Subject: Servo motor for our 130 mm axis kits

Hello,

We sell drives and ready-made axis kits to builders of packaging and woodworking machines. We need an AC servo motor of our own for the middle of the range, about 10,000 a year. We aim to buy it at 150 euros complete.

It should give 1.5 kW: 7.16 N m at 2,000 rpm, 21.5 N m in short peaks, and run up to 3,000 rpm, where the torque may fall. Our drive supplies 220 V three-phase, 8.2 A lasting and 24.6 A peak. It reads a 2,500-line incremental encoder on 5 V and needs commutation signals at power-up. No brake.

Belts pull on the shaft with 490 N at the middle of the key, with up to 98 N of thrust either way. Please plan for 20,000 hours.

These sizes are fixed by our machines:
- flange 130 square, centring diameter 110 h7 and 4 high, four M8 screws on a circle of 145, put in from the motor's side;
- shaft tip 55 from the mounting face, the last 45 at 22 h6, key 8 x 7 x 40, M6 thread 20 deep in the end;
- cables with MIL-DTL-5015 plugs, for a 20-18 power socket and a 20-29 encoder socket, both on the same side.

Behind the mounting face we have 190 mm, and 130 mm from the shaft's axis to the top of the sockets. Elsewhere nothing may stand outside the flange. One fitter lifts it into place, so keep it to 11 kg.

It works in air up to 40 °C, with fine dust and hosing down, so we want IP65 and no fan. Some axes have an oil-filled gearbox on the flange. Oil must stay out of the motor, and a worn shaft seal must be replaceable without opening the motor.

Regards,
Purchasing, drives and axes

The designer's answer:

**What the axis asks of the motor**

7.16 N m at 2,000 rpm is 7.16 x 209 = 1,500 W. The peak is three times that. The belt pulls with 490 N, 30 mm in front of the mounting face. With the bearings centred 17 and 115 mm behind that face, the front one carries 490 x 145 / 98 = 725 N and the rear one 235 N. The hard limits are 190 mm of length, a sealed frame without a fan, and the price.

**Short coils to fit the length**

A distributed winding for eight poles spans about 36 mm from slot to slot, and its heads would stand out roughly 26 mm at each end. Coils wound round single teeth stand out 7.5 mm. The body is 170 mm long with them; the other winding would bring it to about 207. So I take twelve teeth and eight poles. A needle can wind these coils straight onto a one-piece stack, which also suits the price.

The stack is 64 long with a bore of 74. Rated torque puts 7.16 / 0.037 = 194 N on 14,900 mm² of bore, or 13 kPa, which is moderate for a closed motor. Each tooth has 33 turns of 1.25 mm wire, so 8.2 A gives 6.7 A/mm². Four coils in series make a phase, in star. I estimate 64 V per 1,000 rpm, so 192 V at 3,000 rpm. With 38 turns it would be 221 V, more than the drive has.

**A rotor that cogs little**

Sixteen loaf-shaped NdFeB magnets lie on a core of 0.5 mm sheets. Twelve teeth and eight poles cog every 360 / 24 = 15 degrees, so the magnets stand in two rows 7.5 degrees apart. The core's key tab lies half that step off a pole; turning half the sheets over makes the step with one die. At 3,000 rpm a magnet of 18.6 g pulls outward with about 62 N on 730 mm² of adhesive. If the bonds fail, a glass band holds all sixteen at about 6 MPa, of the hundreds it bears. The air gap over the band is 0.8 mm. Brass rings close the core's ends and give metal to drill for balancing.

**Shaft and bearings under the belt**

A 25 mm bearing would leave a shoulder of 1.5 mm behind the 22 mm shaft end, and the 1 mm fillet takes most of that. I step up to 30 mm and a 6206. With thrust and preload together, 253 N, its equivalent load is about 0.56 x 725 + 2.05 x 253 = 925 N. At 19.5 kN of rating that is 9,400 million turns, or 52,000 hours at 3,000 rpm.

The front bearing locates the shaft, between a collar and a circlip inside, and a shoulder and a clamp plate outside. The rear 6204 slides. A wave washer squeezed by 1.2 mm at 130 N/mm preloads both with 155 N, so 98 N of thrust cannot unseat them. Were the frame and shaft 60 K warmer, they would differ by about 0.065 mm over the span, which changes the preload by only 8 N.

The shaft is C45, turned and ground, and hardened under the seal. Taking only the 18 mm circle left beside the keyway, peak torque gives 19 MPa of shear and the belt 17 MPa of bending at the keyway's inner end. Tripled for the notch, they combine to 111 MPa, of about 200 that C45 bears in reversal. The key bears 1,955 N on 96 mm², or 20 MPa.

**A frame that sheds heat**

The housing is a 6063 extrusion, sawn and bored. A die-cast one would need draft: 1 degree over its 99 mm is 1.7 mm a side, where the wall round the stator is 2.2 under its grooves. Extrusion also gives the cooling grooves for nothing. Iron would add 1.1 kg in the housing alone and carry heat only about a quarter as well. The corners are cut back to a radius of 64, so that 13 mm M8 heads on the 145 circle clear them by 2 mm.

The stator is shrunk in with 0.17 mm of interference. At 220 °C the bore opens by about 0.56 mm and the stack drops in over a 4 mm pin that clocks it. In a frame at 83 °C the fit loses about 0.085 mm; the loosest pair starts with 0.090. The 0.005 left is gone 4 K higher, so its grip isn't shown. The pin would then take 352 N at peak torque; its hold in the 3.5 mm wall must be worked out.

Both shields, the encoder cover and the pedestal under the power socket are die-cast in A380: 10,000 a year pays for the dies, and the castings carry hubs, ribs and bosses that would otherwise be milled. Only seats, pilots, joint faces and holes are machined. The cover needs one slide, for its socket's well.

**Keeping live copper off the frame**

In the stator, live parts keep 3 mm from earthed metal, through the air and along the insulation. In the bought power socket, the earth strap comes within 2.6 mm of a phase contact, which misses that: the strap must be trimmed or sleeved. PPS-GF40 mouldings cover both ends of the stack and reach 3 mm into the slots, behind folded liners of polyester film and aramid paper. The seven end sheets at each end have wider slots to make room. A PPS profile, sawn to length, shuts each slot and parts its two phases.

Joining 24 wire ends by hand would cost too much. They clip into posts on the rear moulding and pass into a printed ring of four copper layers, which is staked on and soldered.

**Two sockets, two separate wire rooms**

Three 1.5 mm² leads run from the power socket to a keyed plug, which passes through a 21 x 7 window in the housing into a header on the ring. The leads must sweep about 20 mm along the shaft between plug and socket, and the pedestal gives them 14.5 mm of height for it. The earth lead has its own screw on the housing. Nine encoder cores stay under the rear cover.

The encoder is bought, with a blind hollow shaft. A separate coupling would add some 25 mm and take the body to 195. A flat on the shaft clocks it to the magnets, and a slit stainless plate stops its body from turning while it follows run-out.

**Sealing**

Each shield's spigot has an O-ring of 1.5 mm cord squeezed to 1.2. NBR gaskets, die-cut from 1 mm sheet, are pressed to 0.8. Screws whose holes lead inside have bonded seals. The 30 x 45 x 5 lip seal is pressed in from the front, so it comes out with the motor closed. The hole behind it also gives access to the circlip.

**Assembly and service**

The wound stator, dipped in resin, goes into the hot housing from the rear. The rotor enters from the front with its shield, bearing and clamp plate already on it. The rear shield follows, then phase plug, earth, pedestal and power socket. The encoder is trimmed to phase U and locked, and the cover closes over it. Oil seal, key and label come last. For encoder service, four screws free the cover, and the harness is long enough to reach the plug.

**Check against the brief**

- Torque: estimated hot at 8.0 N m for 8.2 A and 23 N m for 24.6 A. To be tested.
- 3,000 rpm: 192 V of 220 at no load, by estimate. The drop under load is to be worked out and tested.
- Belt, thrust and 20,000 hours: met for bearing fatigue, at 52,000 hours. Grease life at 83 °C to be calculated, then tested.
- Size: met. 170 of 190 mm behind the face, 118 of 130 mm to the sockets' tops, otherwise within the 130 flange.
- Mass: met at the declared 9.8 kg of 11. The sum of the pieces is nearer 8.1, to be weighed.
- Flange 130 with 110 h7 and M8 on 145, shaft end 22 h6 with key and M6, sockets 20-18 and 20-29, 2,500-line encoder, no brake: met.
- 40 °C without a fan: I estimate the frame at 83 °C. To be tested, with the winding under 155 °C.
- IP65 and oil: to be tested.
- Seal change from outside: met.
- 150 euros: not costed; quotes are needed. The extrusion, needle winding, printed ring and cast shields serve it.

Weak spots: the phase plug runs at an estimated 103 to 117 °C against its rated 130, and needs measuring or a 150 °C type. The tightest shrink fits may stretch the thin wall a little in the cold; the sheets' 0.055 mm tolerance must be narrowed, for the loosest too. The power socket's flange presses only 1.3 mm of gasket outside each screw seat, so the seats must shrink. The cover's and encoder socket's gaskets have no metal stops, so their squeeze depends on careful tightening until feet like the pedestal's are added.

design.py (build123d, millimetres) builds the pieces and their assembly, and ends with product, the parts list, where each made piece names the folder of its shop programs. Part 1 of 2:

FILE: design.py
"""AC servo motor, 130 mm frame, 1.5 kW: twelve teeth, eight surface poles, incremental encoder.

Pieces that lie about the shaft are drawn with Z along it, Y up, and z = 0 on the mounting face.
"""

import functools
import math

from build123d import *


# ---------------------------------------------------------------- common sizes
TAP_DRILL = {3: 2.5, 4: 3.3, 5: 4.2, 6: 5.0}
PITCH = {3: 0.5, 4: 0.7, 5: 0.8, 6: 1.0}
CLEAR = {3: 3.4, 4: 4.5, 5: 5.5}
LEAD_IN = 0.5
STOCK = 0.6  # on cast faces that are machined
DRAFT, CORE_DRAFT = 1.5, 2.5
GASKET_T, GASKET_GAP = 1.0, 0.8  # free and squeezed
CORD, GROOVE_W, GROOVE_DEEP = 1.5, 2.0, 1.2  # O-rings and their grooves
SPIGOT_PLAY = 0.02  # on the diameter: H7/j6, to keep both bearings in line; the frame screws draw in one that is tight

# ---------------------------------------------------------------- front shield: 130 flange, pilot 110 h7, four M8 on PCD 145
FLANGE, FLANGE_T, FLANGE_R = 130, 12, 20
PILOT_D, PILOT_H = 109.98, 4
MOUNT_PCD, MOUNT_D = 145, 9
FACE_RING_R, FACE_RING_DEEP = 50, 0.5
POCKETS, POCKET_IN, POCKET_OUT, POCKET_Z, POCKET_R, RIB_W = 8, 26, 44.5, -6, 1.5, 3.6
CLAMP_PCD, CLAMP_BOSS_D, CLAMP_SINK_D, CLAMP_SEAT_Z = 80, 10.6, 7.6, -1
FRAME_PCD, FRAME_SINK_D, FRAME_SEAT_Z = 135, 9.5, -5.5
FRONT_SCREW_ANGLE, REAR_SCREW_ANGLE = 60, 30
SEAL_D, SEAL_FRONT, SEAL_CAP_HOLE = 45, -1, 36  # radial seal 30 x 45 x 5; its steel cap is the floor of the hub's recess
SEAL_W, SEAL_CASE_T, HUB_HOLE_D = 5, 0.5, 42  # the hole behind the seal passes the circlip and a press sleeve
RELIEF_D, RELIEF_Z = 55, -8.5  # clear of the bearing's seal
FRONT_HUB_R, BACK_RIB_W, BACK_RING_R, BACK_RING_Z = 36, 3.5, 47.5, -3.5
RIM, SAVER_Z, SAVER_FROM, MOUNT_BOSS_D, SCREW_BOSS = 3.2, -5, 16, 14, 11  # at the floor of the pockets in the flange's back
FRONT_SPIGOT_IN, FRONT_SPIGOT_L, FRONT_GROOVE_AT = 57, 6, 1.5
CLAMP_GAP = 0.2  # the outer ring stands proud of the hub, so that the plate squeezes it
CLAMP_PEG_PCD, CLAMP_PEG_ANGLE, CLAMP_PEG_D, CLAMP_PEG_H, CLAMP_PEG_BOSS = 71, 15, 4, 2, 9  # two pegs place the clamp plate on the hub

# ---------------------------------------------------------------- housing
BODY, ARM, BODY_R, BLEND_R = 129, 84, 64, 6
HOUSING_FRONT, HOUSING_REAR = -16, -115
FINE_GROOVES, FINE_PITCH, FINE_W, FINE_DEEP = 8, 4, 2.2, 1.3
WIDE_FIRST, WIDE_PITCH, WIDE_W, WIDE_DEEP = 19, 6, 4, (3.5, 5, 2.4, 2.4)
REEDS, REED_FIRST, REED_PITCH, REED_R = 5, 53, 2.2, 0.55
TIP_R = 0.4  # the extrusion die rounds the ribs' edges
FRONT_BORE, STATOR_BORE = 120, 122
FRAME_THREAD, FRAME_DRILL = 14, 17
DOWEL_D, DOWEL_L, DOWEL_OUT = 4, 10, 2.2
DOWEL_TIGHT, DOWEL_SLIP, DOWEL_SINK = 3.98, 4.2, 2.8
WINDOW_W, WINDOW_L, WINDOW_Z = 21, 7, -105.8  # for the phase plug
LOCK_Z, LOCK_L, LOCK_IN = -93, 6, 2.4  # the pin that guides and keys the stator
EARTH_AT = (15, -82)  # across and along

# ---------------------------------------------------------------- rear shield
REAR_PLATE_Z, REAR_PAD_Z = -119, -120.5
REAR_SPIGOT_IN, REAR_SPIGOT_L, REAR_GROOVE_AT, REAR_DISH_Z = 57.5, 5, 1, -116.5
REAR_HUB_R, REAR_HUB_FRONT, REAR_HUB_BACK, REAR_HOLE_D = 29, -107, -126.5, 30
COVER_PILOT_D, COVER_PILOT_H, COVER_PILOT_T = 86.4, 3.5, 3
POST_Y, POST_D, POST_Z = 32, 8, -131  # encoder seats
COVER_BOSS_D, COVER_BOSS_Z, COVER_THREAD, COVER_DRILL = 8.6, -112, 6.3, 7.4
COVER_KEY_W, COVER_KEY_IN, COVER_KEY_GAP = 4, 41, 5  # a rib in the cover enters a gap in its pilot, so that it fits one way only
POST_THREAD, POST_DRILL = 6.6, 8

# ---------------------------------------------------------------- encoder cover
COVER_FRONT, COVER_REAR = REAR_PAD_Z - GASKET_GAP, -162
COVER_END, DOME_R = -170, 30  # shallow dome
COVER_R, COVER_IN_R, COVER_WALL, COVER_DRAFT = 47, 43.5, 3.5, 1
BAND_R, BAND_L = 48.5, 6
FINS, FIN_PITCH, FIN_FRONT_T, FIN_REAR_T, FIN_REAR_TIP = 10, 6, 2.4, 1.5, 47.8
STEP_W, STEP_TOP, PAD_W = 54, 46, 43
PAD_ROOM_W, PAD_ROOM_TOP = 36, 50.5
LUG_X, LUG_Y, LUG_D, LUG_L = 44, 34, 10, 19
LUG_WEB = 5.5  # from each lug to the outermost fin

# ---------------------------------------------------------------- sockets (MIL-DTL-5015, shell 20, 1 1/4-18 thread) and pedestal
SOCKET_SIDE, SOCKET_T, SOCKET_R, SOCKET_HOLES, SOCKET_H = 38, 3, 3, 29.4, 22
SOCKET_THREAD_D, SOCKET_TPI, SOCKET_TURNS, SOCKET_NECK_D, SOCKET_BORE = 31.75, 18, 10, 30, 26.5
SOCKET_TAIL_D, SOCKET_TAIL, INSERT_TOP, PIN_TOP, CUP_END, SOCKET_WELL = 28, 7, 6, 18, -12, 29
POWER_Z, POWER_TOP, SIGNAL_Z, SIGNAL_TOP = -86, 118, -141, 79
POWER_PINS = {"B": (-6.6, 0), "I": (0, 0), "F": (6.6, 0)}
SPARE_PINS = {"C": (-5.6, -6.4), "D": (0, -6.4), "E": (5.6, -6.4), "A": (-5.6, 6.4), "H": (0, 6.4), "G": (5.6, 6.4)}
PAD_TOP = SIGNAL_TOP - SOCKET_H - GASKET_GAP
PEDESTAL_FOOT = BODY / 2 + GASKET_GAP
PEDESTAL_H = POWER_TOP - SOCKET_H - GASKET_GAP - PEDESTAL_FOOT
PEDESTAL_TOP, PEDESTAL_W, PEDESTAL_BACK, PEDESTAL_NOSE = 43, 46, 26.5, 30.5
LEDGE_OUT, LEDGE_IN = (28.5, 11.2), (24.5, 12.8)  # forward and up
LEDGE_OUT_R, LEDGE_IN_R, PLINTH_H, PLINTH_OUT = 1.5, 2, 2.2, 0.6
PEDESTAL_WALL, PEDESTAL_REAR_WALL, PEDESTAL_CHANNEL, PEDESTAL_EDGE = 3, 2.4, 23, 0.8
COLUMN_CORE_D, COLUMN_CORE_L, COLUMN_SAVER = 4.4, 14.5, (20.8, 18.2)
FOOT_D, SEAT_D = 6.3, 5.6  # four bare feet and four bare seats set the gaskets' squeeze, and the screws clamp metal on metal
PEG_D, PEG_L, PEG_AT, PEG_HOLE = 3, 3, (25.5, 14), 3.2
LABEL_L, LABEL_W, LABEL_T, LABEL_Z = 37, 41, 0.2, -35.5

# ---------------------------------------------------------------- shaft: end 22 h6 x 55, key DIN 6885 A 8 x 7 x 40, M6 x 20
SHAFT_D, SHAFT_TIP, SHOULDER_Z, SHOULDER_R, SEAL_LAND_D = 21.99, 55, 5, 1, 29.96
KEY_W, KEY_H, KEY_L, KEY_BACK, KEYWAY_DEEP = 8, 7, 40, 5, 4
KEYWAY_W = KEY_W - 0.02  # P9
END_THREAD, END_DRILL = 20, 24
FRONT_BEARING, FRONT_BEARING_Z = (30, 62, 16), -9  # 6206
REAR_BEARING, REAR_BEARING_Z = (20, 47, 14), -108  # 6204
SEAT_OVER = 0.012  # m5 on both bearing seats
CLIP_GROOVE_D, CLIP_GROOVE_W, CLIP_T = 28.6, 1.6, 1.5  # DIN 471
COLLAR_D, CORE_D, REAR_COLLAR_D, NECK_D = 37, 32, 26, 16
STUB_D, STUB_L, STUB_Z, STUB_THREAD, STUB_DRILL = 8.99, 19, -132, 11, 14
STUB_FLAT, STUB_FLAT_L = 3.7, 8  # from the axis, in line with the keyways: it clocks the encoder to the magnets
UNDERCUT_W, UNDERCUT = 2, 0.3  # wheel reliefs
CORE_KEY_W, CORE_KEY_DEEP = 6, 2.5
WAVE_ROOM, WAVE_FREE, WAVE_T, WAVE_W, WAVES = 2, 3.2, 0.5, 3.2, 4  # 130 N/mm, so 155 N of preload
CLAMP_T, CLAMP_D, CLAMP_HOLE, CLAMP_EAR_D = 4, 81, 44, 10

# ---------------------------------------------------------------- stator and rotor
SHEET, SHEETS, END_SHEETS, STACK_FRONT = 0.5, 128, 7, -37.5  # the end sheets have wider slots, for the insulators' skirts
STACK = SHEET * SHEETS
STACK_REAR = STACK_FRONT - STACK
SHRINK, SHEET_BAND = 0.17, 0.055  # the stator's interference, and the sheets' tolerance each way: it still grips in the hot frame
STATOR_D, BORE_D = STATOR_BORE + SHRINK, 74
TEETH, TOOTH_W, SHOE_BACK, SLOT_BOTTOM, SLOT_MOUTH, SLOT_R = 12, 10.4, 38.3, 53.3, 3.2, 0.8
NOTCH_W, NOTCH_LEAD_W, NOTCH_DEEP = 4.1, 7, 2.7  # a groove along the whole stack for the lock pin, wider in the end sheets
PIN_R, PIN_HOLE, PIN_D, PIN_L, PIN_ANGLES = 56.7, 2.6, 2.4, 2.5, (30, 150, 240, 300)  # the insulators' pegs fit one way only
LINER_T, LINER_GAP, LINER_LIP, LINER_SHORT = 0.25, 0.03, 8.4, 0.2
LINING, LINER_L = LINER_GAP + LINER_T, STACK - 2 * LINER_SHORT
CLOSER_T, CLOSER_EDGE, CLOSER_BLADE, CLOSER_PLAY, CLOSER_OUT = 0.8, 5.9, 1, 0.05, 3
INSULATOR_T, INSULATOR_IN, INSULATOR_OUT = 1.5, BORE_D / 2 + 0.1, 58.2
SKIRT_T, SKIRT_L, CROWN_R = 1.1, 3, 2  # the skirts reach in behind the liners; the wire bends over the crowns
FENCE_H, FENCE_IN_H, FENCE_T, FENCE_OUT_W, FENCE_IN_W, RING_POST_H = 7.7, 5.2, 1.2, 20, 16, 9.5
WIRE_D, ROW_PITCH, COIL_IN = 1.25, 1.35, 39.5  # the wire bare and enamelled
ROW_TURNS = (2, 2, 3, 3, 3, 4, 4, 4, 4, 4)  # from the bore outward; they leave a lane of 3 for the winding needle
TURNS, COIL_OUT = sum(ROW_TURNS), COIL_IN + len(ROW_TURNS) * ROW_PITCH
TAIL_AT, TAIL_CLIP_D, TAIL_OUT = (39.1, 3.8), 1.3, 0.8  # along and across the tooth; each wire end is clipped into its post
RING_T, RING_IN, RING_OUT, RING_TAB, RING_TAB_W = 1.6, 35.5, 49.5, 55, 24
RING_PEG_R, RING_PEG_D, RING_PEG_HOLE, RING_PEG_ANGLES = 38.3, 1.8, 2, (0, 60, 120, 180, 270)  # the ring fits one way only
RING_HEAD_D, RING_HEAD_H = 3.4, 0.8  # the pegs are staked hot
RING_Z = STACK_REAR - RING_POST_H - RING_T
HEADER_W, HEADER_T, HEADER_WALL, HEADER_Z = 16.8, 6.2, 0.7, -106.3  # the phase header lies behind the top tooth's fence
HEADER_BACK, HEADER_FLOOR, HEADER_MOUTH, HEADER_PITCH, HEADER_PIN_Y = 54.4, 55.4, 60, 5, 52.3
TAB_W, TAB_T, PHASE_PLUG_TOP, PHASE_PLUG_PLAY, BARB = 2.8, 0.6, 69.5, 0.1, 0.4
TAIL_HOLE, LEAD_HOLE, LEAD_PADS = 1.5, 1.7, [(k * HEADER_PITCH, HEADER_PIN_Y) for k in (-1, 0, 1)]  # U, V, W
POLES, POLE_FLAT, POLE_STEP, NIB_H, CORE_PLAY, TAB_H = 8, 31.5, 7.5, 0.8, 0.06, 2
MAGNET_W, MAGNET_T, MAGNET_EDGE, MAGNET_PLAY = 23.2, 4.3, 1.5, 0.2
MAGNET_R, MAGNET_L = POLE_FLAT + MAGNET_T, STACK / 2 - 2 * MAGNET_PLAY
BAND_T, BALANCE_T, BALANCE_BORE, BALANCE_EDGE = 0.4, 4.5, 32.04, 0.3

# ---------------------------------------------------------------- encoder
SPRING_T, SPRING_W, SPRING_H, SPRING_HOLE, SPRING_SLOT, SPRING_SCREW_R = 0.3, 50, 66, 19, 7, 19.5
SPRING_ARM, SPRING_SLIT, SPRING_ARM_ENDS, SPRING_EAR, SPRING_PAD, SPRING_POST_ROOM = 1.5, 1.5, (21, 20), (12, 8), 8, 22.5
ENCODER_D, ENCODER_L, ENCODER_FEET, HUB_D, HUB_BORE, HUB_END = 48, 26, 1, 14, 9, 3
ENCODER_Z = POST_Z - SPRING_T
PLUG_X, PLUG_Z, PLUG_END, PLUG_PITCH, CORES, LOOP_R = -27.5, -144, -4, 1.5, 9, 31  # the plug goes in from below


def polar(r, angle):
    return r * math.cos(math.radians(angle)), r * math.sin(math.radians(angle))


def turned_by(point, angle):
    c, s = polar(1, angle)
    return point[0] * c - point[1] * s, point[0] * s + point[1] * c


def circle_of(pcd, first, count=4):
    return [polar(pcd / 2, first + k * 360 / count) for k in range(count)]


def corners(x, y):
    return [(x, y), (-x, y), (-x, -y), (x, -y)]


MOUNT_HOLES = circle_of(MOUNT_PCD, 45)
CLAMP_SCREWS = circle_of(CLAMP_PCD, 45)
CLAMP_PEGS = circle_of(CLAMP_PEG_PCD, CLAMP_PEG_ANGLE, 2)
FRONT_SCREWS = circle_of(FRAME_PCD, FRONT_SCREW_ANGLE)
REAR_SCREWS = circle_of(FRAME_PCD, REAR_SCREW_ANGLE)
FRONT_DOWEL, REAR_DOWEL = REAR_SCREWS[2], FRONT_SCREWS[2]  # each in a column that is free at its end
COVER_SCREWS = corners(LUG_X, LUG_Y)
SOCKET_SCREWS = corners(SOCKET_HOLES / 2, SOCKET_HOLES / 2)
POSTS = [(0, POST_Y), (0, -POST_Y)]
SPRING_SCREWS = [(SPRING_SCREW_R, 0), (-SPRING_SCREW_R, 0)]
PEGS = [PEG_AT, (PEG_AT[0], -PEG_AT[1])]
SIGNAL_PINS = [polar(9.8, 90 - (k + 0.5) * 360 / 11) for k in range(11)] + circle_of(10, 90, 5) + [(0, 0)]  # insert 20-29
TOOTH_ANGLES = [k * 360 / TEETH for k in range(TEETH)]
HALF_PITCH = 180 / TEETH
TAILS = [[turned_by((TAIL_AT[0], side * TAIL_AT[1]), a) for side in (-1, 1)] for a in TOOTH_ANGLES]
RING_PEGS = [polar(RING_PEG_R, a) for a in RING_PEG_ANGLES]
SEAL_BACK = SEAL_FRONT - SEAL_W
FRONT_BEARING_BACK = FRONT_BEARING_Z - FRONT_BEARING[2]
REAR_BEARING_BACK = REAR_BEARING_Z - REAR_BEARING[2]
FRONT_HUB_Z = FRONT_BEARING_BACK + CLAMP_GAP
REAR_FLOOR_Z = REAR_BEARING_BACK - WAVE_ROOM
CORE_FRONT, CORE_REAR = STACK_FRONT + BALANCE_T, STACK_REAR - BALANCE_T - 1
SHAFT_END = STUB_Z - STUB_L
KEY_Z = SHAFT_TIP - KEY_BACK - KEY_L / 2


# ---------------------------------------------------------------- turned contours, as (radius, z)
def spigot(bore, face, length, groove_at, way):
    """A spigot with its O-ring groove, from its shoulder to its end."""
    r = (bore - SPIGOT_PLAY) / 2
    floor, near, far, end = bore / 2 - GROOVE_DEEP, face + way * groove_at, face + way * (groove_at + GROOVE_W), face + way * length
    return [(r, face), (r, near), (floor, near), (floor, far), (r, far), (r, end - way * LEAD_IN), (r - LEAD_IN, end)]


PILOT = [(PILOT_D / 2, 0), (PILOT_D / 2, PILOT_H - LEAD_IN), (PILOT_D / 2 - LEAD_IN, PILOT_H)]
RECESS = [(SEAL_D / 2 + LEAD_IN, PILOT_H), (SEAL_D / 2, PILOT_H - 2 * LEAD_IN), (SEAL_D / 2, SEAL_BACK), (HUB_HOLE_D / 2, SEAL_BACK)]
FRONT_SPIGOT = spigot(FRONT_BORE, HOUSING_FRONT, FRONT_SPIGOT_L, FRONT_GROOVE_AT, -1)
FRONT_SEAT = [(FRONT_BEARING[1] / 2 + LEAD_IN, FRONT_HUB_Z), (FRONT_BEARING[1] / 2, FRONT_HUB_Z + LEAD_IN), (FRONT_BEARING[1] / 2, FRONT_BEARING_Z),
              (RELIEF_D / 2, FRONT_BEARING_Z), (RELIEF_D / 2, RELIEF_Z), (HUB_HOLE_D / 2, RELIEF_Z), (HUB_HOLE_D / 2, SEAL_BACK)]
REAR_SPIGOT = spigot(STATOR_BORE, HOUSING_REAR, REAR_SPIGOT_L, REAR_GROOVE_AT, 1)
REAR_SEAT_D = REAR_BEARING[1] + 0.02  # G6: the outer ring slides as the shaft warms
REAR_SEAT = [(REAR_SEAT_D / 2 + LEAD_IN, REAR_HUB_FRONT), (REAR_SEAT_D / 2, REAR_HUB_FRONT - LEAD_IN), (REAR_SEAT_D / 2, REAR_FLOOR_Z),
             (REAR_HOLE_D / 2, REAR_FLOOR_Z), (REAR_HOLE_D / 2, REAR_HUB_BACK)]
HOUSING_BORE = [(STATOR_BORE / 2 + LEAD_IN, HOUSING_REAR), (STATOR_BORE / 2, HOUSING_REAR + 1), (STATOR_BORE / 2, STACK_FRONT),
                (FRONT_BORE / 2, STACK_FRONT), (FRONT_BORE / 2, HOUSING_FRONT - 1), (FRONT_BORE / 2 + LEAD_IN, HOUSING_FRONT)]
FRONT_SEAT_D, REAR_JOURNAL_D = FRONT_BEARING[0] + SEAT_OVER, REAR_BEARING[0] + SEAT_OVER
# The shaft's steps from the tip back: diameter, and where each ends.
SHAFT_STEPS = [(SHAFT_D, SHOULDER_Z), (SEAL_LAND_D, FRONT_BEARING_Z), (FRONT_SEAT_D, FRONT_BEARING_BACK), (COLLAR_D, CORE_FRONT), (CORE_D, CORE_REAR),
               (REAR_COLLAR_D, REAR_BEARING_Z), (REAR_JOURNAL_D, REAR_BEARING_BACK - 1), (NECK_D, STUB_Z), (STUB_D, SHAFT_END)]
# Its grooves: floor diameter, rear edge, width.
SHAFT_GROOVES = [(CLIP_GROOVE_D, FRONT_BEARING_Z, CLIP_GROOVE_W), (FRONT_BEARING[0] - 2 * UNDERCUT, FRONT_BEARING_BACK, UNDERCUT_W),
                 (CORE_D - 2 * UNDERCUT, CORE_FRONT - UNDERCUT_W / 2, UNDERCUT_W / 2), (REAR_BEARING[0] - 2 * UNDERCUT, REAR_BEARING_Z - UNDERCUT_W, UNDERCUT_W),
                 (HUB_BORE - 2 * UNDERCUT, STUB_Z - UNDERCUT_W, UNDERCUT_W)]


# ---------------------------------------------------------------- sketches that several pieces share
def half_section(points):
    """A closed contour of (radius, z), to be revolved about Z."""
    with BuildSketch(Plane.XZ) as s:
        Polygon(*points, align=None)
    return s.sketch


def ring_section(r0, r1, z0, z1):
    return half_section([(r0, z0), (r1, z0), (r1, z1), (r0, z1)])


def lean(depth, angle):
    return abs(depth) * math.tan(math.radians(angle))


def discs(points, d, z):
    with BuildSketch(Plane.XY.offset(z)) as s:
        with Locations(*points):
            Circle(d / 2)
    return s.sketch


def drilled(d, depth, core=None, core_depth=None):
    """A hole down from z = 0: d wide to depth, then the drill's bore to core_depth, with its point."""
    core, core_depth = core or d, core_depth or depth
    steps = [(d / 2, -depth), (core / 2, -depth), (core / 2, -core_depth)] if core != d else [(d / 2, -depth)]
    with BuildPart() as p:
        revolve(half_section([(0, 0), (d / 2, 0), *steps, (0, -core_depth - lean(core / 2, 20))]), Axis.Z)
    return p.part


def body_outline(across, z):
    """The body's cross: four flat sides, and corners relieved for the mounting bolts."""
    with BuildSketch(Plane.XY.offset(z)) as s:
        Rectangle(across, ARM)
        Rectangle(ARM, across)
        Circle(BODY_R)
        fillet([v for v in s.vertices() if math.hypot(v.X, v.Y) < BODY_R + 1], BLEND_R)
        fillet([v for v in s.vertices() if max(abs(v.X), abs(v.Y)) > across / 2 - 0.01], 2 * TIP_R)
    return s.sketch


def cover_outline(r, z):
    """The cover's round, with the stepped pad for its socket."""
    with BuildSketch(Plane.XY.offset(z)) as s:
        Circle(r)
        Rectangle(STEP_W, STEP_TOP, align=(Align.CENTER, Align.MIN))
        Rectangle(PAD_W, PAD_TOP + 1, align=(Align.CENTER, Align.MIN))
        fillet(s.vertices(), 1.5)
    return s.sketch


def cover_room(z):
    with BuildSketch(Plane.XY.offset(z)) as s:
        Circle(COVER_IN_R)
        Rectangle(PAD_ROOM_W, PAD_ROOM_TOP, align=(Align.CENTER, Align.MIN))
        fillet(s.vertices(), 3)
    return s.sketch


# ---------------------------------------------------------------- front shield
def flange_savers():
    """Pockets in the back of one corner of the flange. They leave a rim, the walls of the step, and a boss at every hole."""
    back, inside = HOUSING_FRONT - STOCK, BODY - 2 * RIM
    with BuildPart() as p:
        with BuildSketch(Plane.XY.offset(SAVER_Z)) as s:
            RectangleRounded(inside, inside, FLANGE_R - RIM)
            with Locations((SAVER_FROM, SAVER_FROM)):
                Rectangle(BODY, BODY, align=(Align.MIN, Align.MIN), mode=Mode.INTERSECT)
            Circle(FRONT_BORE / 2 + 1.4, mode=Mode.SUBTRACT)
            with PolarLocations(ARM / 2 - 1.2, 2, angular_range=180):
                Rectangle(RIM, BODY, mode=Mode.SUBTRACT)
            with Locations(Location(polar(MOUNT_PCD / 2 + 10, 45), 45)):
                SlotCenterToCenter(20, MOUNT_BOSS_D, mode=Mode.SUBTRACT)
            with Locations(FRONT_SCREWS[0], REAR_SCREWS[0]):
                Rectangle(SCREW_BOSS, SCREW_BOSS, mode=Mode.SUBTRACT)
            fillet(s.vertices(), 0.6)
        extrude(amount=back - SAVER_Z, taper=-CORE_DRAFT)
    return p.part


@functools.cache
def front_shield_casting():
    top, spigot_end, hub_end = PILOT_H + STOCK, HOUSING_FRONT - FRONT_SPIGOT_L - STOCK, FRONT_HUB_Z - STOCK
    web, savers = POCKET_Z - 4.5, flange_savers()
    with BuildPart() as p:
        # flange, and the step that meets the housing
        with BuildSketch(Plane.XY.offset(STOCK)):
            RectangleRounded(FLANGE, FLANGE, FLANGE_R)
        extrude(amount=-FLANGE_T - STOCK, taper=1)
        extrude(body_outline(BODY + 0.3, -FLANGE_T), amount=HOUSING_FRONT - STOCK + FLANGE_T, taper=DRAFT)
        # pilot and spigot
        pilot, outside = PILOT_D / 2 + STOCK, FRONT_BORE / 2 + STOCK
        revolve(half_section([(0, top), (pilot, top), (pilot + 0.2, STOCK), (outside + 0.2, -FLANGE_T), (outside, spigot_end), (0, spigot_end)]), Axis.Z)
        # hollow back, with a deeper ring behind the pilot
        revolve(half_section([(0, web), (BACK_RING_R, web), (BACK_RING_R + 0.3, BACK_RING_Z), (FRONT_SPIGOT_IN - 0.3, BACK_RING_Z),
                              (FRONT_SPIGOT_IN + 0.2, spigot_end), (0, spigot_end)]), Axis.Z, mode=Mode.SUBTRACT)
        with PolarLocations(0, 4):
            add(savers, mode=Mode.SUBTRACT)
        # bearing hub with the bosses of the clamp plate's screws and pegs, and ribs out to the spigot
        with BuildSketch(Plane.XY.offset(web)) as hub:
            Circle(FRONT_HUB_R)
            with Locations(*CLAMP_SCREWS):
                Circle(CLAMP_BOSS_D / 2)
            with Locations(*CLAMP_PEGS):
                Circle(CLAMP_PEG_BOSS / 2)
            fillet(hub.vertices(), 2)
        extrude(amount=hub_end - web, taper=DRAFT)
        with BuildSketch(Plane.XY.offset(BACK_RING_Z)):
            with PolarLocations((FRONT_HUB_R + FRONT_SPIGOT_IN) / 2, POCKETS, start_angle=180 / POCKETS):
                Rectangle(FRONT_SPIGOT_IN - FRONT_HUB_R + 4, BACK_RIB_W + 0.6)
        extrude(amount=HOUSING_FRONT - 2 - BACK_RING_Z, taper=DRAFT)
        # eight pockets between the ribs of the face
        with BuildSketch(Plane.XY.offset(top)) as pockets:
            Circle(POCKET_OUT)
            Circle(POCKET_IN, mode=Mode.SUBTRACT)
            with PolarLocations(POCKET_OUT / 2, POCKETS):
                Rectangle(POCKET_OUT + 2, RIB_W, mode=Mode.SUBTRACT)
            with Locations(*CLAMP_SCREWS):
                Circle(CLAMP_BOSS_D / 2, mode=Mode.SUBTRACT)
            fillet(pockets.vertices(), POCKET_R)
        extrude(amount=POCKET_Z - top, taper=CORE_DRAFT, mode=Mode.SUBTRACT)
        # ring line in the pilot's face
        half = FACE_RING_DEEP + STOCK
        revolve(half_section([(FACE_RING_R - half, top), (FACE_RING_R + half, top), (FACE_RING_R, top - half)]), Axis.Z, mode=Mode.SUBTRACT)
        # cored bores
        seal, hole, relief, seat = (size / 2 - STOCK for size in (SEAL_D, HUB_HOLE_D, RELIEF_D, FRONT_BEARING[1]))
        revolve(half_section([(0, top), (seal + 0.2, top), (seal - 0.3, SEAL_BACK + STOCK), (hole + 0.1, SEAL_BACK + STOCK), (hole - 0.2, RELIEF_Z - STOCK),
                              (relief, RELIEF_Z - STOCK), (relief + 0.1, FRONT_BEARING_Z - STOCK), (seat - 0.4, FRONT_BEARING_Z - STOCK), (seat + 0.3, hub_end), (0, hub_end)]), Axis.Z, mode=Mode.SUBTRACT)
        extrude(discs(MOUNT_HOLES, MOUNT_D - 0.5, STOCK), amount=-FLANGE_T - STOCK, taper=CORE_DRAFT, mode=Mode.SUBTRACT)
        extrude(discs(FRONT_SCREWS, FRAME_SINK_D - 0.6, STOCK), amount=FRAME_SEAT_Z, taper=CORE_DRAFT + 1.5, mode=Mode.SUBTRACT)
        extrude(discs(FRONT_SCREWS, CLEAR[5] - 0.5, HOUSING_FRONT - STOCK), amount=9, taper=CORE_DRAFT + 1, mode=Mode.SUBTRACT)
        extrude(discs(REAR_SCREWS, DOWEL_D - 0.4, HOUSING_FRONT - STOCK), amount=10, taper=CORE_DRAFT + 0.5, mode=Mode.SUBTRACT)
        extrude(discs(CLAMP_SCREWS, CLEAR[4] - 0.4, hub_end), amount=12, taper=CORE_DRAFT + 0.5, mode=Mode.SUBTRACT)
        extrude(discs(CLAMP_PEGS, DOWEL_D - 0.2, hub_end), amount=11, taper=CORE_DRAFT + 0.5, mode=Mode.SUBTRACT)
        extrude(discs(CLAMP_SCREWS, CLEAR[4] - 0.2, top), amount=-14, taper=CORE_DRAFT + 0.5, mode=Mode.SUBTRACT)
    return p.part


def make_front_shield():
    far, above, below = FLANGE, PILOT_H + 2, FRONT_HUB_Z - 2
    with BuildPart() as p:
        add(front_shield_casting())
        # turned: mounting face, pilot and the seal's seat; joint face, spigot and bearing seat
        revolve(half_section([(far, above), (far, 0), *PILOT, *RECESS, (0, SEAL_BACK), (0, above)]), Axis.Z, mode=Mode.SUBTRACT)
        revolve(half_section([(far, below), (far, HOUSING_FRONT), *FRONT_SPIGOT, (BACK_RING_R, FRONT_SPIGOT[-1][1]), (BACK_RING_R, FRONT_HUB_Z),
                              *FRONT_SEAT, (0, SEAL_BACK), (0, below)]), Axis.Z, mode=Mode.SUBTRACT)
        # mounting holes, frame screws, clamp screws, dowel, the clamp plate's pegs
        extrude(discs(MOUNT_HOLES, MOUNT_D, 0), amount=-FLANGE_T, mode=Mode.SUBTRACT)
        extrude(discs(FRONT_SCREWS, CLEAR[5], 0), amount=HOUSING_FRONT, mode=Mode.SUBTRACT)
        extrude(discs(FRONT_SCREWS, FRAME_SINK_D, 0), amount=FRAME_SEAT_Z, mode=Mode.SUBTRACT)
        extrude(discs(CLAMP_SCREWS, CLEAR[4], PILOT_H), amount=FRONT_HUB_Z - PILOT_H, mode=Mode.SUBTRACT)
        extrude(discs(CLAMP_SCREWS, CLAMP_SINK_D, PILOT_H), amount=CLAMP_SEAT_Z - PILOT_H, mode=Mode.SUBTRACT)
        extrude(discs([FRONT_DOWEL], DOWEL_SLIP, HOUSING_FRONT), amount=DOWEL_SINK, mode=Mode.SUBTRACT)
        extrude(discs(CLAMP_PEGS, DOWEL_SLIP, FRONT_HUB_Z), amount=DOWEL_SINK, mode=Mode.SUBTRACT)
    return p.part


# ---------------------------------------------------------------- housing
@functools.cache
def housing_section():
    """The extrusion's outside. Its top is plain in the middle, for the pedestal and the label."""
    side = BODY / 2
    with BuildSketch() as s:
        add(body_outline(BODY, 0))
        kinds = [([way * (WIDE_FIRST + k * WIDE_PITCH) for way in (1, -1)], WIDE_W, deep, k > 0) for k, deep in enumerate(WIDE_DEEP)]
        kinds.append(([(k - (FINE_GROOVES - 1) / 2) * FINE_PITCH for k in range(FINE_GROOVES)], FINE_W, FINE_DEEP, False))
        for places, wide, deep, on_top_too in kinds:
            angles = (0, 90, 180, 270) if on_top_too else (0, 180, 270)
            with Locations(*[Location(turned_by((side, at), angle), angle) for at in places for angle in angles]):
                RectangleRounded(2 * deep, wide, wide / 2 - 0.5, mode=Mode.SUBTRACT)
        with Locations(*[c for k in range(REEDS) for c in corners(ARM / 2, REED_FIRST + k * REED_PITCH)]):
            Circle(REED_R, mode=Mode.SUBTRACT)
        tips = [v for v in s.vertices() if max(abs(v.X), abs(v.Y)) > side - 0.01 and min(abs(v.X), abs(v.Y)) < ARM / 2 - 1]
        fillet(tips, TIP_R)
    return s.sketch


def top_face(z):
    """The housing's top, with X along the shaft from z."""
    return Plane(origin=(0, BODY / 2, z), x_dir=(0, 0, 1), z_dir=(0, 1, 0))


def make_housing():
    screw, dowel = drilled(5, FRAME_THREAD, TAP_DRILL[5], FRAME_DRILL), drilled(DOWEL_TIGHT, DOWEL_L - DOWEL_OUT, DOWEL_D - 0.2, DOWEL_L - DOWEL_OUT + 1)
    with BuildPart() as p:
        extrude(Pos(0, 0, HOUSING_REAR) * housing_section(), amount=HOUSING_FRONT - HOUSING_REAR, dir=(0, 0, 1))
        revolve(half_section([(0, HOUSING_REAR), *HOUSING_BORE, (0, HOUSING_FRONT)]), Axis.Z, mode=Mode.SUBTRACT)
        # frame screws and a dowel in each end
        for z, turn, screws, dowel_at in ((HOUSING_FRONT, 0, FRONT_SCREWS, FRONT_DOWEL), (HOUSING_REAR, 180, REAR_SCREWS, REAR_DOWEL)):
            with Locations(*[Location((x, y, z), (turn, 0, 0)) for x, y in screws]):
                add(screw, mode=Mode.SUBTRACT)
            with Locations(Location((*dowel_at, z), (turn, 0, 0))):
                add(dowel, mode=Mode.SUBTRACT)
        # under the pedestal: the phase plug's window, its four screws, its pegs, the earth screw, and the stator's lock pin
        with BuildSketch(top_face(POWER_Z)):
            with Locations((WINDOW_Z - POWER_Z, 0)):
                SlotOverall(WINDOW_W, WINDOW_L, rotation=90)
            with Locations(*SOCKET_SCREWS):
                Circle(3 / 2)
            with Locations((EARTH_AT[1] - POWER_Z, EARTH_AT[0])):
                Circle(4 / 2)
            with Locations((LOCK_Z - POWER_Z, 0)):
                Circle(DOWEL_TIGHT / 2)
        extrude(amount=-10, mode=Mode.SUBTRACT)
        with BuildSketch(top_face(POWER_Z)):
            with Locations(*PEGS):
                Circle(PEG_HOLE / 2)
        extrude(amount=-PEG_L, mode=Mode.SUBTRACT)
    return p.part


# ---------------------------------------------------------------- rear shield
def cover_flange(z):
    """Where the cover meets the rear shield: band, pad and four lugs."""
    with BuildSketch(Plane.XY.offset(z)) as s:
        Circle(BAND_R)
        Rectangle(STEP_W + 1, STEP_TOP + 0.5, align=(Align.CENTER, Align.MIN))
        Rectangle(PAD_W + 1, PAD_TOP + 1.5, align=(Align.CENTER, Align.MIN))
        for way in (1, -1):
            SlotCenterPoint((0, 0), (LUG_X, way * LUG_Y), LUG_D + 2)
        fillet([v for v in s.vertices() if abs(math.hypot(abs(v.X) - LUG_X, abs(v.Y) - LUG_Y) - (LUG_D + 2) / 2) > 0.01], 1.5)
    return s.sketch


@functools.cache
def rear_shield_casting():
    face, spigot_end, hub_end = HOUSING_REAR + STOCK, HOUSING_REAR + REAR_SPIGOT_L + STOCK, REAR_HUB_FRONT + STOCK
    pad, pilot_end = REAR_PAD_Z - STOCK, REAR_PAD_Z - COVER_PILOT_H
    with BuildPart() as p:
        # plate, and the pad for the cover
        extrude(body_outline(BODY, face), amount=REAR_PLATE_Z - face, taper=DRAFT)
        extrude(cover_flange(REAR_PLATE_Z), amount=pad - REAR_PLATE_Z, taper=DRAFT * 2)
        # spigot and dished inside
        outside = STATOR_BORE / 2 + STOCK
        revolve(half_section([(0, face), (outside + 0.2, face), (outside, spigot_end), (0, spigot_end)]), Axis.Z)
        revolve(half_section([(0, REAR_DISH_Z), (REAR_SPIGOT_IN - 0.3, REAR_DISH_Z), (REAR_SPIGOT_IN + 0.2, spigot_end), (0, spigot_end)]), Axis.Z, mode=Mode.SUBTRACT)
        extrude(discs(COVER_SCREWS, COVER_BOSS_D, REAR_DISH_Z), amount=COVER_BOSS_Z - REAR_DISH_Z, taper=CORE_DRAFT)
        # bearing hub, through the plate
        revolve(half_section([(0, hub_end), (REAR_HUB_R - 0.5, hub_end), (REAR_HUB_R, REAR_DISH_Z), (REAR_HUB_R, pad),
                              (REAR_HUB_R - 0.5, REAR_HUB_BACK), (0, REAR_HUB_BACK)]), Axis.Z)
        # pilot for the cover with the gap for its key, and two posts for the encoder
        inside, pilot = COVER_PILOT_D / 2 - COVER_PILOT_T, COVER_PILOT_D / 2 + STOCK
        revolve(half_section([(inside, pad), (pilot + 0.2, pad), (pilot, pilot_end), (inside + 0.3, pilot_end)]), Axis.Z)
        with BuildSketch(Plane.XY.offset(pad)):
            with Locations((0, -COVER_KEY_IN)):
                Rectangle(COVER_KEY_GAP, 3 * COVER_PILOT_T)
        extrude(amount=pilot_end - pad, taper=-CORE_DRAFT, mode=Mode.SUBTRACT)
        with BuildSketch(Plane.XY.offset(pad)):
            with Locations(*[(x, y - math.copysign(2, y)) for x, y in POSTS]):
                SlotCenterToCenter(4, POST_D + 0.6, rotation=90)
        extrude(amount=POST_Z - STOCK - pad, taper=CORE_DRAFT)
        # cored bore
        seat, hole = REAR_SEAT_D / 2 - STOCK, REAR_HOLE_D / 2 - STOCK
        revolve(half_section([(0, hub_end), (seat + 0.2, hub_end), (seat - 0.4, REAR_FLOOR_Z + STOCK), (hole, REAR_FLOOR_Z + STOCK),
                              (hole - 0.3, REAR_HUB_BACK), (0, REAR_HUB_BACK)]), Axis.Z, mode=Mode.SUBTRACT)
    return p.part


def make_rear_shield():
    far, above, below, end = FLANGE, REAR_HUB_FRONT + 2, POST_Z - 2, REAR_SPIGOT[-1][1]
    pilot, pilot_end = COVER_PILOT_D / 2, REAR_PAD_Z - COVER_PILOT_H
    post = drilled(3, POST_THREAD, TAP_DRILL[3], POST_DRILL)
    with BuildPart() as p:
        add(rear_shield_casting())
        # turned: joint face, spigot and bearing seat; the cover's pad and pilot, the encoder's posts
        revolve(half_section([(far, above), (far, HOUSING_REAR), *REAR_SPIGOT, (REAR_HUB_R + 2, end), (REAR_HUB_R + 2, REAR_HUB_FRONT),
                              *REAR_SEAT, (0, REAR_HUB_BACK), (0, above)]), Axis.Z, mode=Mode.SUBTRACT)
        revolve(half_section([(far, below), (far, REAR_PAD_Z), (pilot, REAR_PAD_Z), (pilot, pilot_end + LEAD_IN), (pilot - LEAD_IN, pilot_end),
                              (pilot - LEAD_IN, POST_Z), (0, POST_Z), (0, below)]), Axis.Z, mode=Mode.SUBTRACT)
        # frame screws, cover screws, encoder screws, dowel
        extrude(discs(REAR_SCREWS, CLEAR[5], HOUSING_REAR), amount=REAR_PLATE_Z - HOUSING_REAR, mode=Mode.SUBTRACT)
        extrude(discs(COVER_SCREWS, 4, REAR_PAD_Z), amount=COVER_THREAD, mode=Mode.SUBTRACT)
        extrude(discs(COVER_SCREWS, TAP_DRILL[4], REAR_PAD_Z), amount=COVER_DRILL, mode=Mode.SUBTRACT)
        with Locations(*[Location((x, y, POST_Z), (180, 0, 0)) for x, y in POSTS]):
            add(post, mode=Mode.SUBTRACT)
        extrude(discs([REAR_DOWEL], DOWEL_SLIP, HOUSING_REAR), amount=-DOWEL_SINK, mode=Mode.SUBTRACT)
    return p.part


# ---------------------------------------------------------------- encoder cover
def fin(y, side, face):
    """One level fin, from inside the cover's wall to its tip; it thins toward the rear."""
    root = math.sqrt((COVER_R - 2) ** 2 - y ** 2)
    with BuildPart() as p:
        for z, thick, tip in ((face, FIN_FRONT_T, BAND_R + 0.2), (COVER_REAR, FIN_REAR_T, FIN_REAR_TIP)):
            with BuildSketch(Plane.XY.offset(z)):
                with Locations((side * (root + tip) / 2, y)):
                    RectangleRounded(tip - root, thick, 0.5)
        loft(ruled=True)
    return p.part


def pad_face(y):
    """Level with the cover's pad, with X along the shaft from the socket's middle."""
    return Plane(origin=(0, y, SIGNAL_Z), x_dir=(0, 0, 1), z_dir=(0, 1, 0))


DOME_RIM = COVER_R - 2
FIN_LEVELS = [(k - (FINS - 1) / 2) * FIN_PITCH for k in range(FINS)]


def cover_dome_room():
    floor, crown = COVER_REAR + COVER_WALL, COVER_END + COVER_WALL
    with BuildPart() as p:
        revolve(half_section([(0, floor), (DOME_RIM - 3.5, floor), (DOME_RIM - 4.5, COVER_REAR + 1), (DOME_R - 1, crown), (0, crown)]), Axis.Z)
    return p.part


def cover_hollow():
    """The room under the cover, up into the pad, less the key along its lowest line."""
    face, floor = COVER_FRONT + STOCK, COVER_REAR + COVER_WALL
    with BuildPart() as p:
        extrude(cover_room(face), amount=floor - face, taper=COVER_DRAFT + 0.3)
        with BuildSketch(Plane.XY.offset(face)):
            with Locations((0, -COVER_KEY_IN)):
                Rectangle(COVER_KEY_W, COVER_R - COVER_KEY_IN, align=(Align.CENTER, Align.MAX))
        extrude(amount=floor - face, taper=-COVER_DRAFT, mode=Mode.SUBTRACT)
    return p.part


def lug_leads():
    """Cored leads for the drill."""
    with BuildPart() as p:
        extrude(discs(COVER_SCREWS, CLEAR[4] - 0.2, COVER_FRONT + STOCK), amount=-14, taper=CORE_DRAFT)
    return p.part


@functools.cache
def cover_casting():
    face, band_end, hollow, dome, leads = COVER_FRONT + STOCK, COVER_FRONT - BAND_L, cover_hollow(), cover_dome_room(), lug_leads()
    with BuildPart() as p:
        extrude(cover_outline(COVER_R, face), amount=COVER_REAR - face, taper=COVER_DRAFT)
        extrude(cover_flange(face), amount=band_end - face, taper=DRAFT)
        revolve(half_section([(0, COVER_REAR), (DOME_RIM, COVER_REAR), (DOME_R, COVER_END), (0, COVER_END)]), Axis.Z)
        extrude(discs(COVER_SCREWS, LUG_D, band_end), amount=BAND_L - LUG_L, taper=DRAFT)
        with BuildSketch(Plane.XY.offset(face)):
            with Locations(*corners(LUG_X, (LUG_Y + FIN_LEVELS[-1]) / 2)):
                Rectangle(LUG_WEB, LUG_Y - FIN_LEVELS[-1])
        extrude(amount=-LUG_L - STOCK, taper=DRAFT)
        add([fin(y, side, face) for y in FIN_LEVELS for side in (1, -1)])
        # hollow, up into the pad and back into the dome
        add(hollow, mode=Mode.SUBTRACT)
        add(dome, mode=Mode.SUBTRACT)
        add(leads, mode=Mode.SUBTRACT)
        # the socket's well, formed by a slide
        with BuildSketch(pad_face(PAD_TOP + 2)):
            Circle(SOCKET_WELL / 2 + 0.4)
        extrude(amount=-11, taper=CORE_DRAFT, mode=Mode.SUBTRACT)
    return p.part


def make_cover():
    with BuildPart() as p:
        add(cover_casting())
        # milled: joint face and socket pad
        extrude(discs([(0, 0)], BODY, COVER_FRONT), amount=2, mode=Mode.SUBTRACT)
        with BuildSketch(pad_face(PAD_TOP)):
            Rectangle(STEP_W, STEP_W)
        extrude(amount=3, mode=Mode.SUBTRACT)
        with BuildSketch(pad_face(PAD_TOP)):
            with Locations(*SOCKET_SCREWS):
                Circle(3 / 2)
        extrude(amount=-10, mode=Mode.SUBTRACT)
        extrude(discs(COVER_SCREWS, CLEAR[4], COVER_FRONT), amount=-LUG_L, mode=Mode.SUBTRACT)
    return p.part


# ---------------------------------------------------------------- pedestal: Z up from its foot, X toward the flange
def pedestal_level(z, back, nose, wide, r):
    with BuildSketch(Plane.XY.offset(z)) as s:
        with Locations(((nose - back) / 2, 0)):
            RectangleRounded(nose + back, wide, r)
    return s.sketch


def pedestal_at(z):
    """How far the pedestal reaches back, and how wide it is, at a height."""
    f = z / PEDESTAL_H
    return PEDESTAL_BACK + f * (PEDESTAL_TOP / 2 - PEDESTAL_BACK), PEDESTAL_W + f * (PEDESTAL_TOP - PEDESTAL_W)


@functools.cache
def pedestal_room():
    """Two crossed channels, which leave four cored columns for the screws."""
    wall, roof = PEDESTAL_WALL, PEDESTAL_H - PEDESTAL_WALL
    front = [(PEDESTAL_NOSE - wall, 0), (LEDGE_OUT[0] - wall, LEDGE_OUT[1] - 2), (LEDGE_IN[0] - wall, LEDGE_IN[1] - 2), (PEDESTAL_TOP / 2 - wall + 0.3, roof)]
    with BuildPart() as p:
        loft([pedestal_level(z, pedestal_at(z)[0] - PEDESTAL_REAR_WALL, nose, PEDESTAL_CHANNEL - 2 * lean(z, DRAFT), 2) for nose, z in front], ruled=True)
        with BuildSketch():
            RectangleRounded(PEDESTAL_CHANNEL, PEDESTAL_W - 2 * wall, 2)
        extrude(amount=roof, taper=CORE_DRAFT)
        extrude(discs(SOCKET_SCREWS, COLUMN_CORE_D, -GASKET_GAP), amount=COLUMN_CORE_L + GASKET_GAP, taper=CORE_DRAFT)
        extrude(discs(corners(*COLUMN_SAVER), COLUMN_CORE_D - 0.2, 0), amount=10, taper=CORE_DRAFT + 0.5)
    return p.part


@functools.cache
def pedestal_casting():
    room, seats = pedestal_room(), PEDESTAL_H + GASKET_GAP
    with BuildPart() as p:
        # side view with the blended ledge, narrowed toward the top
        with BuildSketch(Plane.XZ) as side:
            Polygon((-PEDESTAL_BACK, 0), (PEDESTAL_NOSE, 0), LEDGE_OUT, LEDGE_IN, (PEDESTAL_TOP / 2, PEDESTAL_H), (-PEDESTAL_TOP / 2, PEDESTAL_H), align=None)
            for corner, r in ((LEDGE_OUT, LEDGE_OUT_R), (LEDGE_IN, LEDGE_IN_R)):
                fillet(side.vertices().sort_by_distance((*corner, 0))[0], r)
        extrude(amount=PEDESTAL_W, both=True)
        with BuildSketch(Plane.YZ):
            Polygon((-PEDESTAL_W / 2, 0), (PEDESTAL_W / 2, 0), (PEDESTAL_TOP / 2, PEDESTAL_H), (-PEDESTAL_TOP / 2, PEDESTAL_H), align=None)
        extrude(amount=PEDESTAL_W, both=True, mode=Mode.INTERSECT)
        fillet([e for e in p.edges() if e.bounding_box().size.Z > 0.1], PEDESTAL_EDGE)
        # plinth, feet, and the socket's seats
        extrude(pedestal_level(0, PEDESTAL_BACK + PLINTH_OUT, PEDESTAL_NOSE + PLINTH_OUT, PEDESTAL_W + 2 * PLINTH_OUT, PEDESTAL_EDGE + PLINTH_OUT), amount=PLINTH_H, taper=CORE_DRAFT)
        extrude(discs(SOCKET_SCREWS, SEAT_D, PEDESTAL_H), amount=GASKET_GAP, taper=CORE_DRAFT)
        extrude(discs(SOCKET_SCREWS, FOOT_D, 0), amount=-GASKET_GAP, taper=CORE_DRAFT)
        add(room, mode=Mode.SUBTRACT)
        extrude(discs([(0, 0)], SOCKET_WELL + 0.4, PEDESTAL_H), amount=-PEDESTAL_WALL, taper=2 * CORE_DRAFT, mode=Mode.SUBTRACT)
        extrude(discs(SOCKET_SCREWS, CLEAR[3] - 0.2, seats), amount=-9.4, taper=CORE_DRAFT + 0.5, mode=Mode.SUBTRACT)
        extrude(discs(PEGS, PEG_D, 0), amount=-PEG_L, taper=CORE_DRAFT)
    return p.part


def make_pedestal():
    with BuildPart() as p:
        add(pedestal_casting())
        extrude(discs(SOCKET_SCREWS, CLEAR[3], 0), amount=PEDESTAL_H + GASKET_GAP, mode=Mode.SUBTRACT)
    return p.part


# ---------------------------------------------------------------- gaskets and label
GASKET_WEB, GASKET_HOLE, POWER_GASKET_HOLE = 3.1, 3.4, SEAT_D + 0.4


def socket_gasket_sketch(hole):
    with BuildSketch() as s:
        RectangleRounded(SOCKET_HOLES + hole + 2 * GASKET_WEB, SOCKET_HOLES + hole + 2 * GASKET_WEB, SOCKET_R)
        Circle(SOCKET_WELL / 2, mode=Mode.SUBTRACT)
        with Locations(*SOCKET_SCREWS):
            Circle(hole / 2, mode=Mode.SUBTRACT)
    return s.sketch


def pedestal_gasket_sketch():
    """A narrow frame: the screws close it down to the pedestal's feet."""
    with BuildSketch() as s:
        add(pedestal_level(0, PEDESTAL_BACK, PEDESTAL_NOSE, PEDESTAL_W, PEDESTAL_EDGE))
        add(pedestal_level(0, PEDESTAL_BACK - GASKET_WEB, PEDESTAL_NOSE - GASKET_WEB, PEDESTAL_W - 2 * GASKET_WEB, 1.5), mode=Mode.SUBTRACT)
    return s.sketch


def cover_gasket_sketch():
    with BuildSketch() as s:
        add(cover_flange(0))
        add(cover_room(0), mode=Mode.SUBTRACT)
        with Locations(*COVER_SCREWS):
            Circle(CLEAR[4] / 2, mode=Mode.SUBTRACT)
    return s.sketch

def label_sketch():
    with BuildSketch() as s:
        RectangleRounded(LABEL_L, LABEL_W, 1)
    return s.sketch


def flat(sketch, thickness):
    with BuildPart() as p:
        extrude(sketch, amount=thickness, dir=(0, 0, 1))
    return p.part


def make_socket_gasket():
    return flat(socket_gasket_sketch(GASKET_HOLE), GASKET_T)


def make_power_gasket():
    return flat(socket_gasket_sketch(POWER_GASKET_HOLE), GASKET_T)


def make_pedestal_gasket():
    return flat(pedestal_gasket_sketch(), GASKET_T)


def make_cover_gasket():
    return flat(cover_gasket_sketch(), GASKET_T)


def make_label():
    return flat(label_sketch(), LABEL_T)


# ---------------------------------------------------------------- shaft and rotor
def shaft_contour():
    """From the tip to the encoder's end; each step of 2 mm or more has a lead-in."""
    points = [(SHAFT_D / 2 - 2 * LEAD_IN, SHAFT_TIP), (SHAFT_D / 2, SHAFT_TIP - 2 * LEAD_IN)]
    for (d, z), (after, _) in zip(SHAFT_STEPS, SHAFT_STEPS[1:]):
        r, then = d / 2, after / 2
        if then - r > 1:
            points += [(r, z), (then - LEAD_IN, z), (then, z - LEAD_IN)]
        elif r - then > 1:
            points += [(r, z + LEAD_IN), (r - LEAD_IN, z), (then, z)]
        else:
            points += [(r, z), (then, z)]
    return points + [(STUB_D / 2, SHAFT_END + LEAD_IN), (STUB_D / 2 - LEAD_IN, SHAFT_END)]


END_SINK, STUB_SINK = 7.6, 5  # centres round the end threads


def make_shaft():
    end, stub = drilled(6, END_THREAD, TAP_DRILL[6], END_DRILL), drilled(4, STUB_THREAD, TAP_DRILL[4], STUB_DRILL)
    with BuildPart() as p:
        with BuildSketch(Plane.XZ) as s:
            Polygon((0, SHAFT_TIP), *shaft_contour(), (0, SHAFT_END), align=None)
            fillet([v for v in s.vertices() if abs(v.X - SHAFT_D / 2) + abs(v.Y - SHOULDER_Z) < 0.01], SHOULDER_R)
        revolve(axis=Axis.Z)
        for d, z, wide in SHAFT_GROOVES:
            revolve(ring_section(d / 2, COLLAR_D, z, z + wide), Axis.Z, mode=Mode.SUBTRACT)
        # end threads, each behind a 60 degree centre
        with Locations((0, 0, SHAFT_TIP)):
            add(end, mode=Mode.SUBTRACT)
        with Locations(Location((0, 0, SHAFT_END), (180, 0, 0))):
            add(stub, mode=Mode.SUBTRACT)
        for sink, z, way in ((END_SINK, SHAFT_TIP, -1), (STUB_SINK, SHAFT_END, 1)):
            revolve(half_section([(0, z), (sink / 2, z), (0, z + way * lean(sink / 2, 60))]), Axis.Z, mode=Mode.SUBTRACT)
        # keyway for the load, and the one that drives the laminations
        with BuildSketch(Plane(origin=(0, SHAFT_D / 2 - KEYWAY_DEEP, KEY_Z), x_dir=(0, 0, 1), z_dir=(0, 1, 0))):
            SlotOverall(KEY_L, KEYWAY_W)
        extrude(amount=KEY_H, mode=Mode.SUBTRACT)
        with BuildSketch(Plane(origin=(0, CORE_D / 2 - CORE_KEY_DEEP, (STACK_FRONT + CORE_REAR) / 2), x_dir=(0, 0, 1), z_dir=(0, 1, 0))):
            SlotCenterToCenter(STACK_FRONT - CORE_REAR, CORE_KEY_W)
        extrude(amount=KEY_H, mode=Mode.SUBTRACT)
        # flat for the encoder's hub
        with Locations((0, STUB_FLAT, SHAFT_END)):
            Box(STUB_D, STUB_D, STUB_FLAT_L, align=(Align.CENTER, Align.MIN, Align.MIN), mode=Mode.SUBTRACT)
    return p.part


POLE_ANGLES = [90 + POLE_STEP / 2 + k * 360 / POLES for k in range(POLES)]


def rotor_sketch():
    """Eight flats with nibs between them. The tab lies half a step off a pole, so a sheet turned over is a whole step on."""
    half = (MAGNET_W + MAGNET_PLAY) / 2
    seat = [(POLE_FLAT + NIB_H, -half - 0.3), (POLE_FLAT, -half), (POLE_FLAT, half), (POLE_FLAT + NIB_H, half + 0.3)]
    with BuildSketch() as bore:
        Circle((CORE_D + CORE_PLAY) / 2)
        with Locations((0, CORE_D / 2)):
            Rectangle(CORE_KEY_W - CORE_PLAY, 2 * TAB_H, mode=Mode.SUBTRACT)
        fillet([v for v in bore.vertices() if abs(v.Y - CORE_D / 2 + TAB_H) < 0.01], 0.4)
    with BuildSketch() as s:
        Polygon(*[turned_by(point, a) for a in POLE_ANGLES for point in seat], align=None)
        add(bore.sketch, mode=Mode.SUBTRACT)
    return s.sketch


def make_rotor_lamination():
    return flat(rotor_sketch(), SHEET)


def make_balance_ring():
    r, bore, edge = MAGNET_R, BALANCE_BORE / 2, BALANCE_EDGE
    with BuildPart() as p:
        revolve(half_section([(bore, 0), (r, 0), (r, BALANCE_T - edge), (r - edge, BALANCE_T), (bore + LEAD_IN, BALANCE_T), (bore, BALANCE_T - LEAD_IN)]), Axis.Z)
    return p.part


def make_magnet():
    half = MAGNET_W / 2
    with BuildPart() as p:
        with BuildSketch():
            with BuildLine():
                Polyline((POLE_FLAT + MAGNET_EDGE, half), (POLE_FLAT, half), (POLE_FLAT, -half), (POLE_FLAT + MAGNET_EDGE, -half))
                ThreePointArc((POLE_FLAT + MAGNET_EDGE, -half), (MAGNET_R, 0), (POLE_FLAT + MAGNET_EDGE, half))
            make_face()
        extrude(amount=MAGNET_L, dir=(0, 0, 1))
    return p.part


def make_magnet_band():
    with BuildPart() as p:
        revolve(ring_section(MAGNET_R + 0.02, MAGNET_R + BAND_T, -BALANCE_T + 0.5, STACK + BALANCE_T - 0.5), Axis.Z)
    return p.part


def clamp_plate_sketch():
    with BuildSketch() as s:
        Circle(CLAMP_D / 2)
        for angle in (45, 135):
            SlotCenterToCenter(CLAMP_PCD, CLAMP_EAR_D, rotation=angle)
        fillet([v for v in s.vertices() if math.hypot(v.X, v.Y) < CLAMP_D / 2 + 0.01], 3)
        Circle(CLAMP_HOLE / 2, mode=Mode.SUBTRACT)
    return s.sketch


def make_clamp_plate():
    with BuildPart() as p:
        extrude(clamp_plate_sketch(), amount=CLAMP_T)
        extrude(discs(CLAMP_SCREWS, 4, 0), amount=CLAMP_T, mode=Mode.SUBTRACT)
        # two half-sheared pegs
        extrude(discs(CLAMP_PEGS, CLAMP_PEG_D, CLAMP_T), amount=CLAMP_PEG_H)
        extrude(discs(CLAMP_PEGS, CLAMP_PEG_D, 0), amount=CLAMP_PEG_H, mode=Mode.SUBTRACT)
    return p.part


# ---------------------------------------------------------------- stator
def slot_wall(inset, lip):
    """A slot's wall from one tooth's shoe round to the next one's, with the slot along X."""
    half = [turned_by(point, -HALF_PITCH) for point in ((SHOE_BACK + inset, lip), (SHOE_BACK + inset, TOOTH_W / 2 + inset), (SLOT_BOTTOM - inset, TOOTH_W / 2 + inset))]
    return [*half, ((SLOT_BOTTOM - inset) / math.cos(math.radians(HALF_PITCH)), 0), *[(x, -y) for x, y in reversed(half)]]


def slot_sketch(inset):
    """A slot with its mouth, narrower by inset all round."""
    tip = lean(SHOE_BACK + inset, HALF_PITCH) - SLOT_MOUTH / 2 / math.cos(math.radians(HALF_PITCH))
    mouth = BORE_D / 2 - 2
    with BuildSketch() as s:
        with BuildLine():
            wall = slot_wall(inset, tip)
            FilletPolyline(*wall, radius=SLOT_R - inset)
            Polyline(wall[-1], (mouth, SLOT_MOUTH / 2), (mouth, -SLOT_MOUTH / 2), wall[0])
        make_face()
    return s.sketch


def toothed(inner, outer, inset):
    slot = slot_sketch(inset)
    with BuildSketch() as s:
        Circle(outer)
        Circle(inner, mode=Mode.SUBTRACT)
        with PolarLocations(0, TEETH, start_angle=HALF_PITCH):
            add(slot, mode=Mode.SUBTRACT)
    return s.sketch


STATOR_PINS = [polar(PIN_R, a) for a in PIN_ANGLES]
END_SLOT = -SKIRT_T - 0.05


def notch_sketch(wide):
    with BuildSketch() as s:
        with Locations((0, STATOR_D / 2 - NOTCH_DEEP)):
            RectangleRounded(wide, NOTCH_DEEP + 0.8, 0.3, align=(Align.CENTER, Align.MIN))
    return s.sketch


def lamination(inset, notch):
    with BuildPart() as p:
        extrude(toothed(BORE_D / 2, STATOR_D / 2, inset), amount=SHEET, dir=(0, 0, 1))
        extrude(discs(STATOR_PINS, PIN_HOLE, 0), amount=SHEET, mode=Mode.SUBTRACT)
        extrude(notch_sketch(notch), amount=SHEET, mode=Mode.SUBTRACT)
    return p.part


def make_stator_lamination():
    return lamination(0, NOTCH_W)


def make_end_lamination():
    return lamination(END_SLOT, NOTCH_LEAD_W)


def slot_lining(outer, inner):
    """A band along a slot's wall, between two insets."""
    outside, inside = slot_wall(outer, LINER_LIP), slot_wall(inner, LINER_LIP)
    with BuildSketch() as s:
        with BuildLine():
            FilletPolyline(*outside, radius=SLOT_R - outer)
            FilletPolyline(*inside, radius=SLOT_R - inner)
            Line(outside[0], inside[0])
            Line(outside[-1], inside[-1])
        make_face()
    return s.sketch


WOUND_W = TOOTH_W + 2 * LINING  # a tooth with its liners
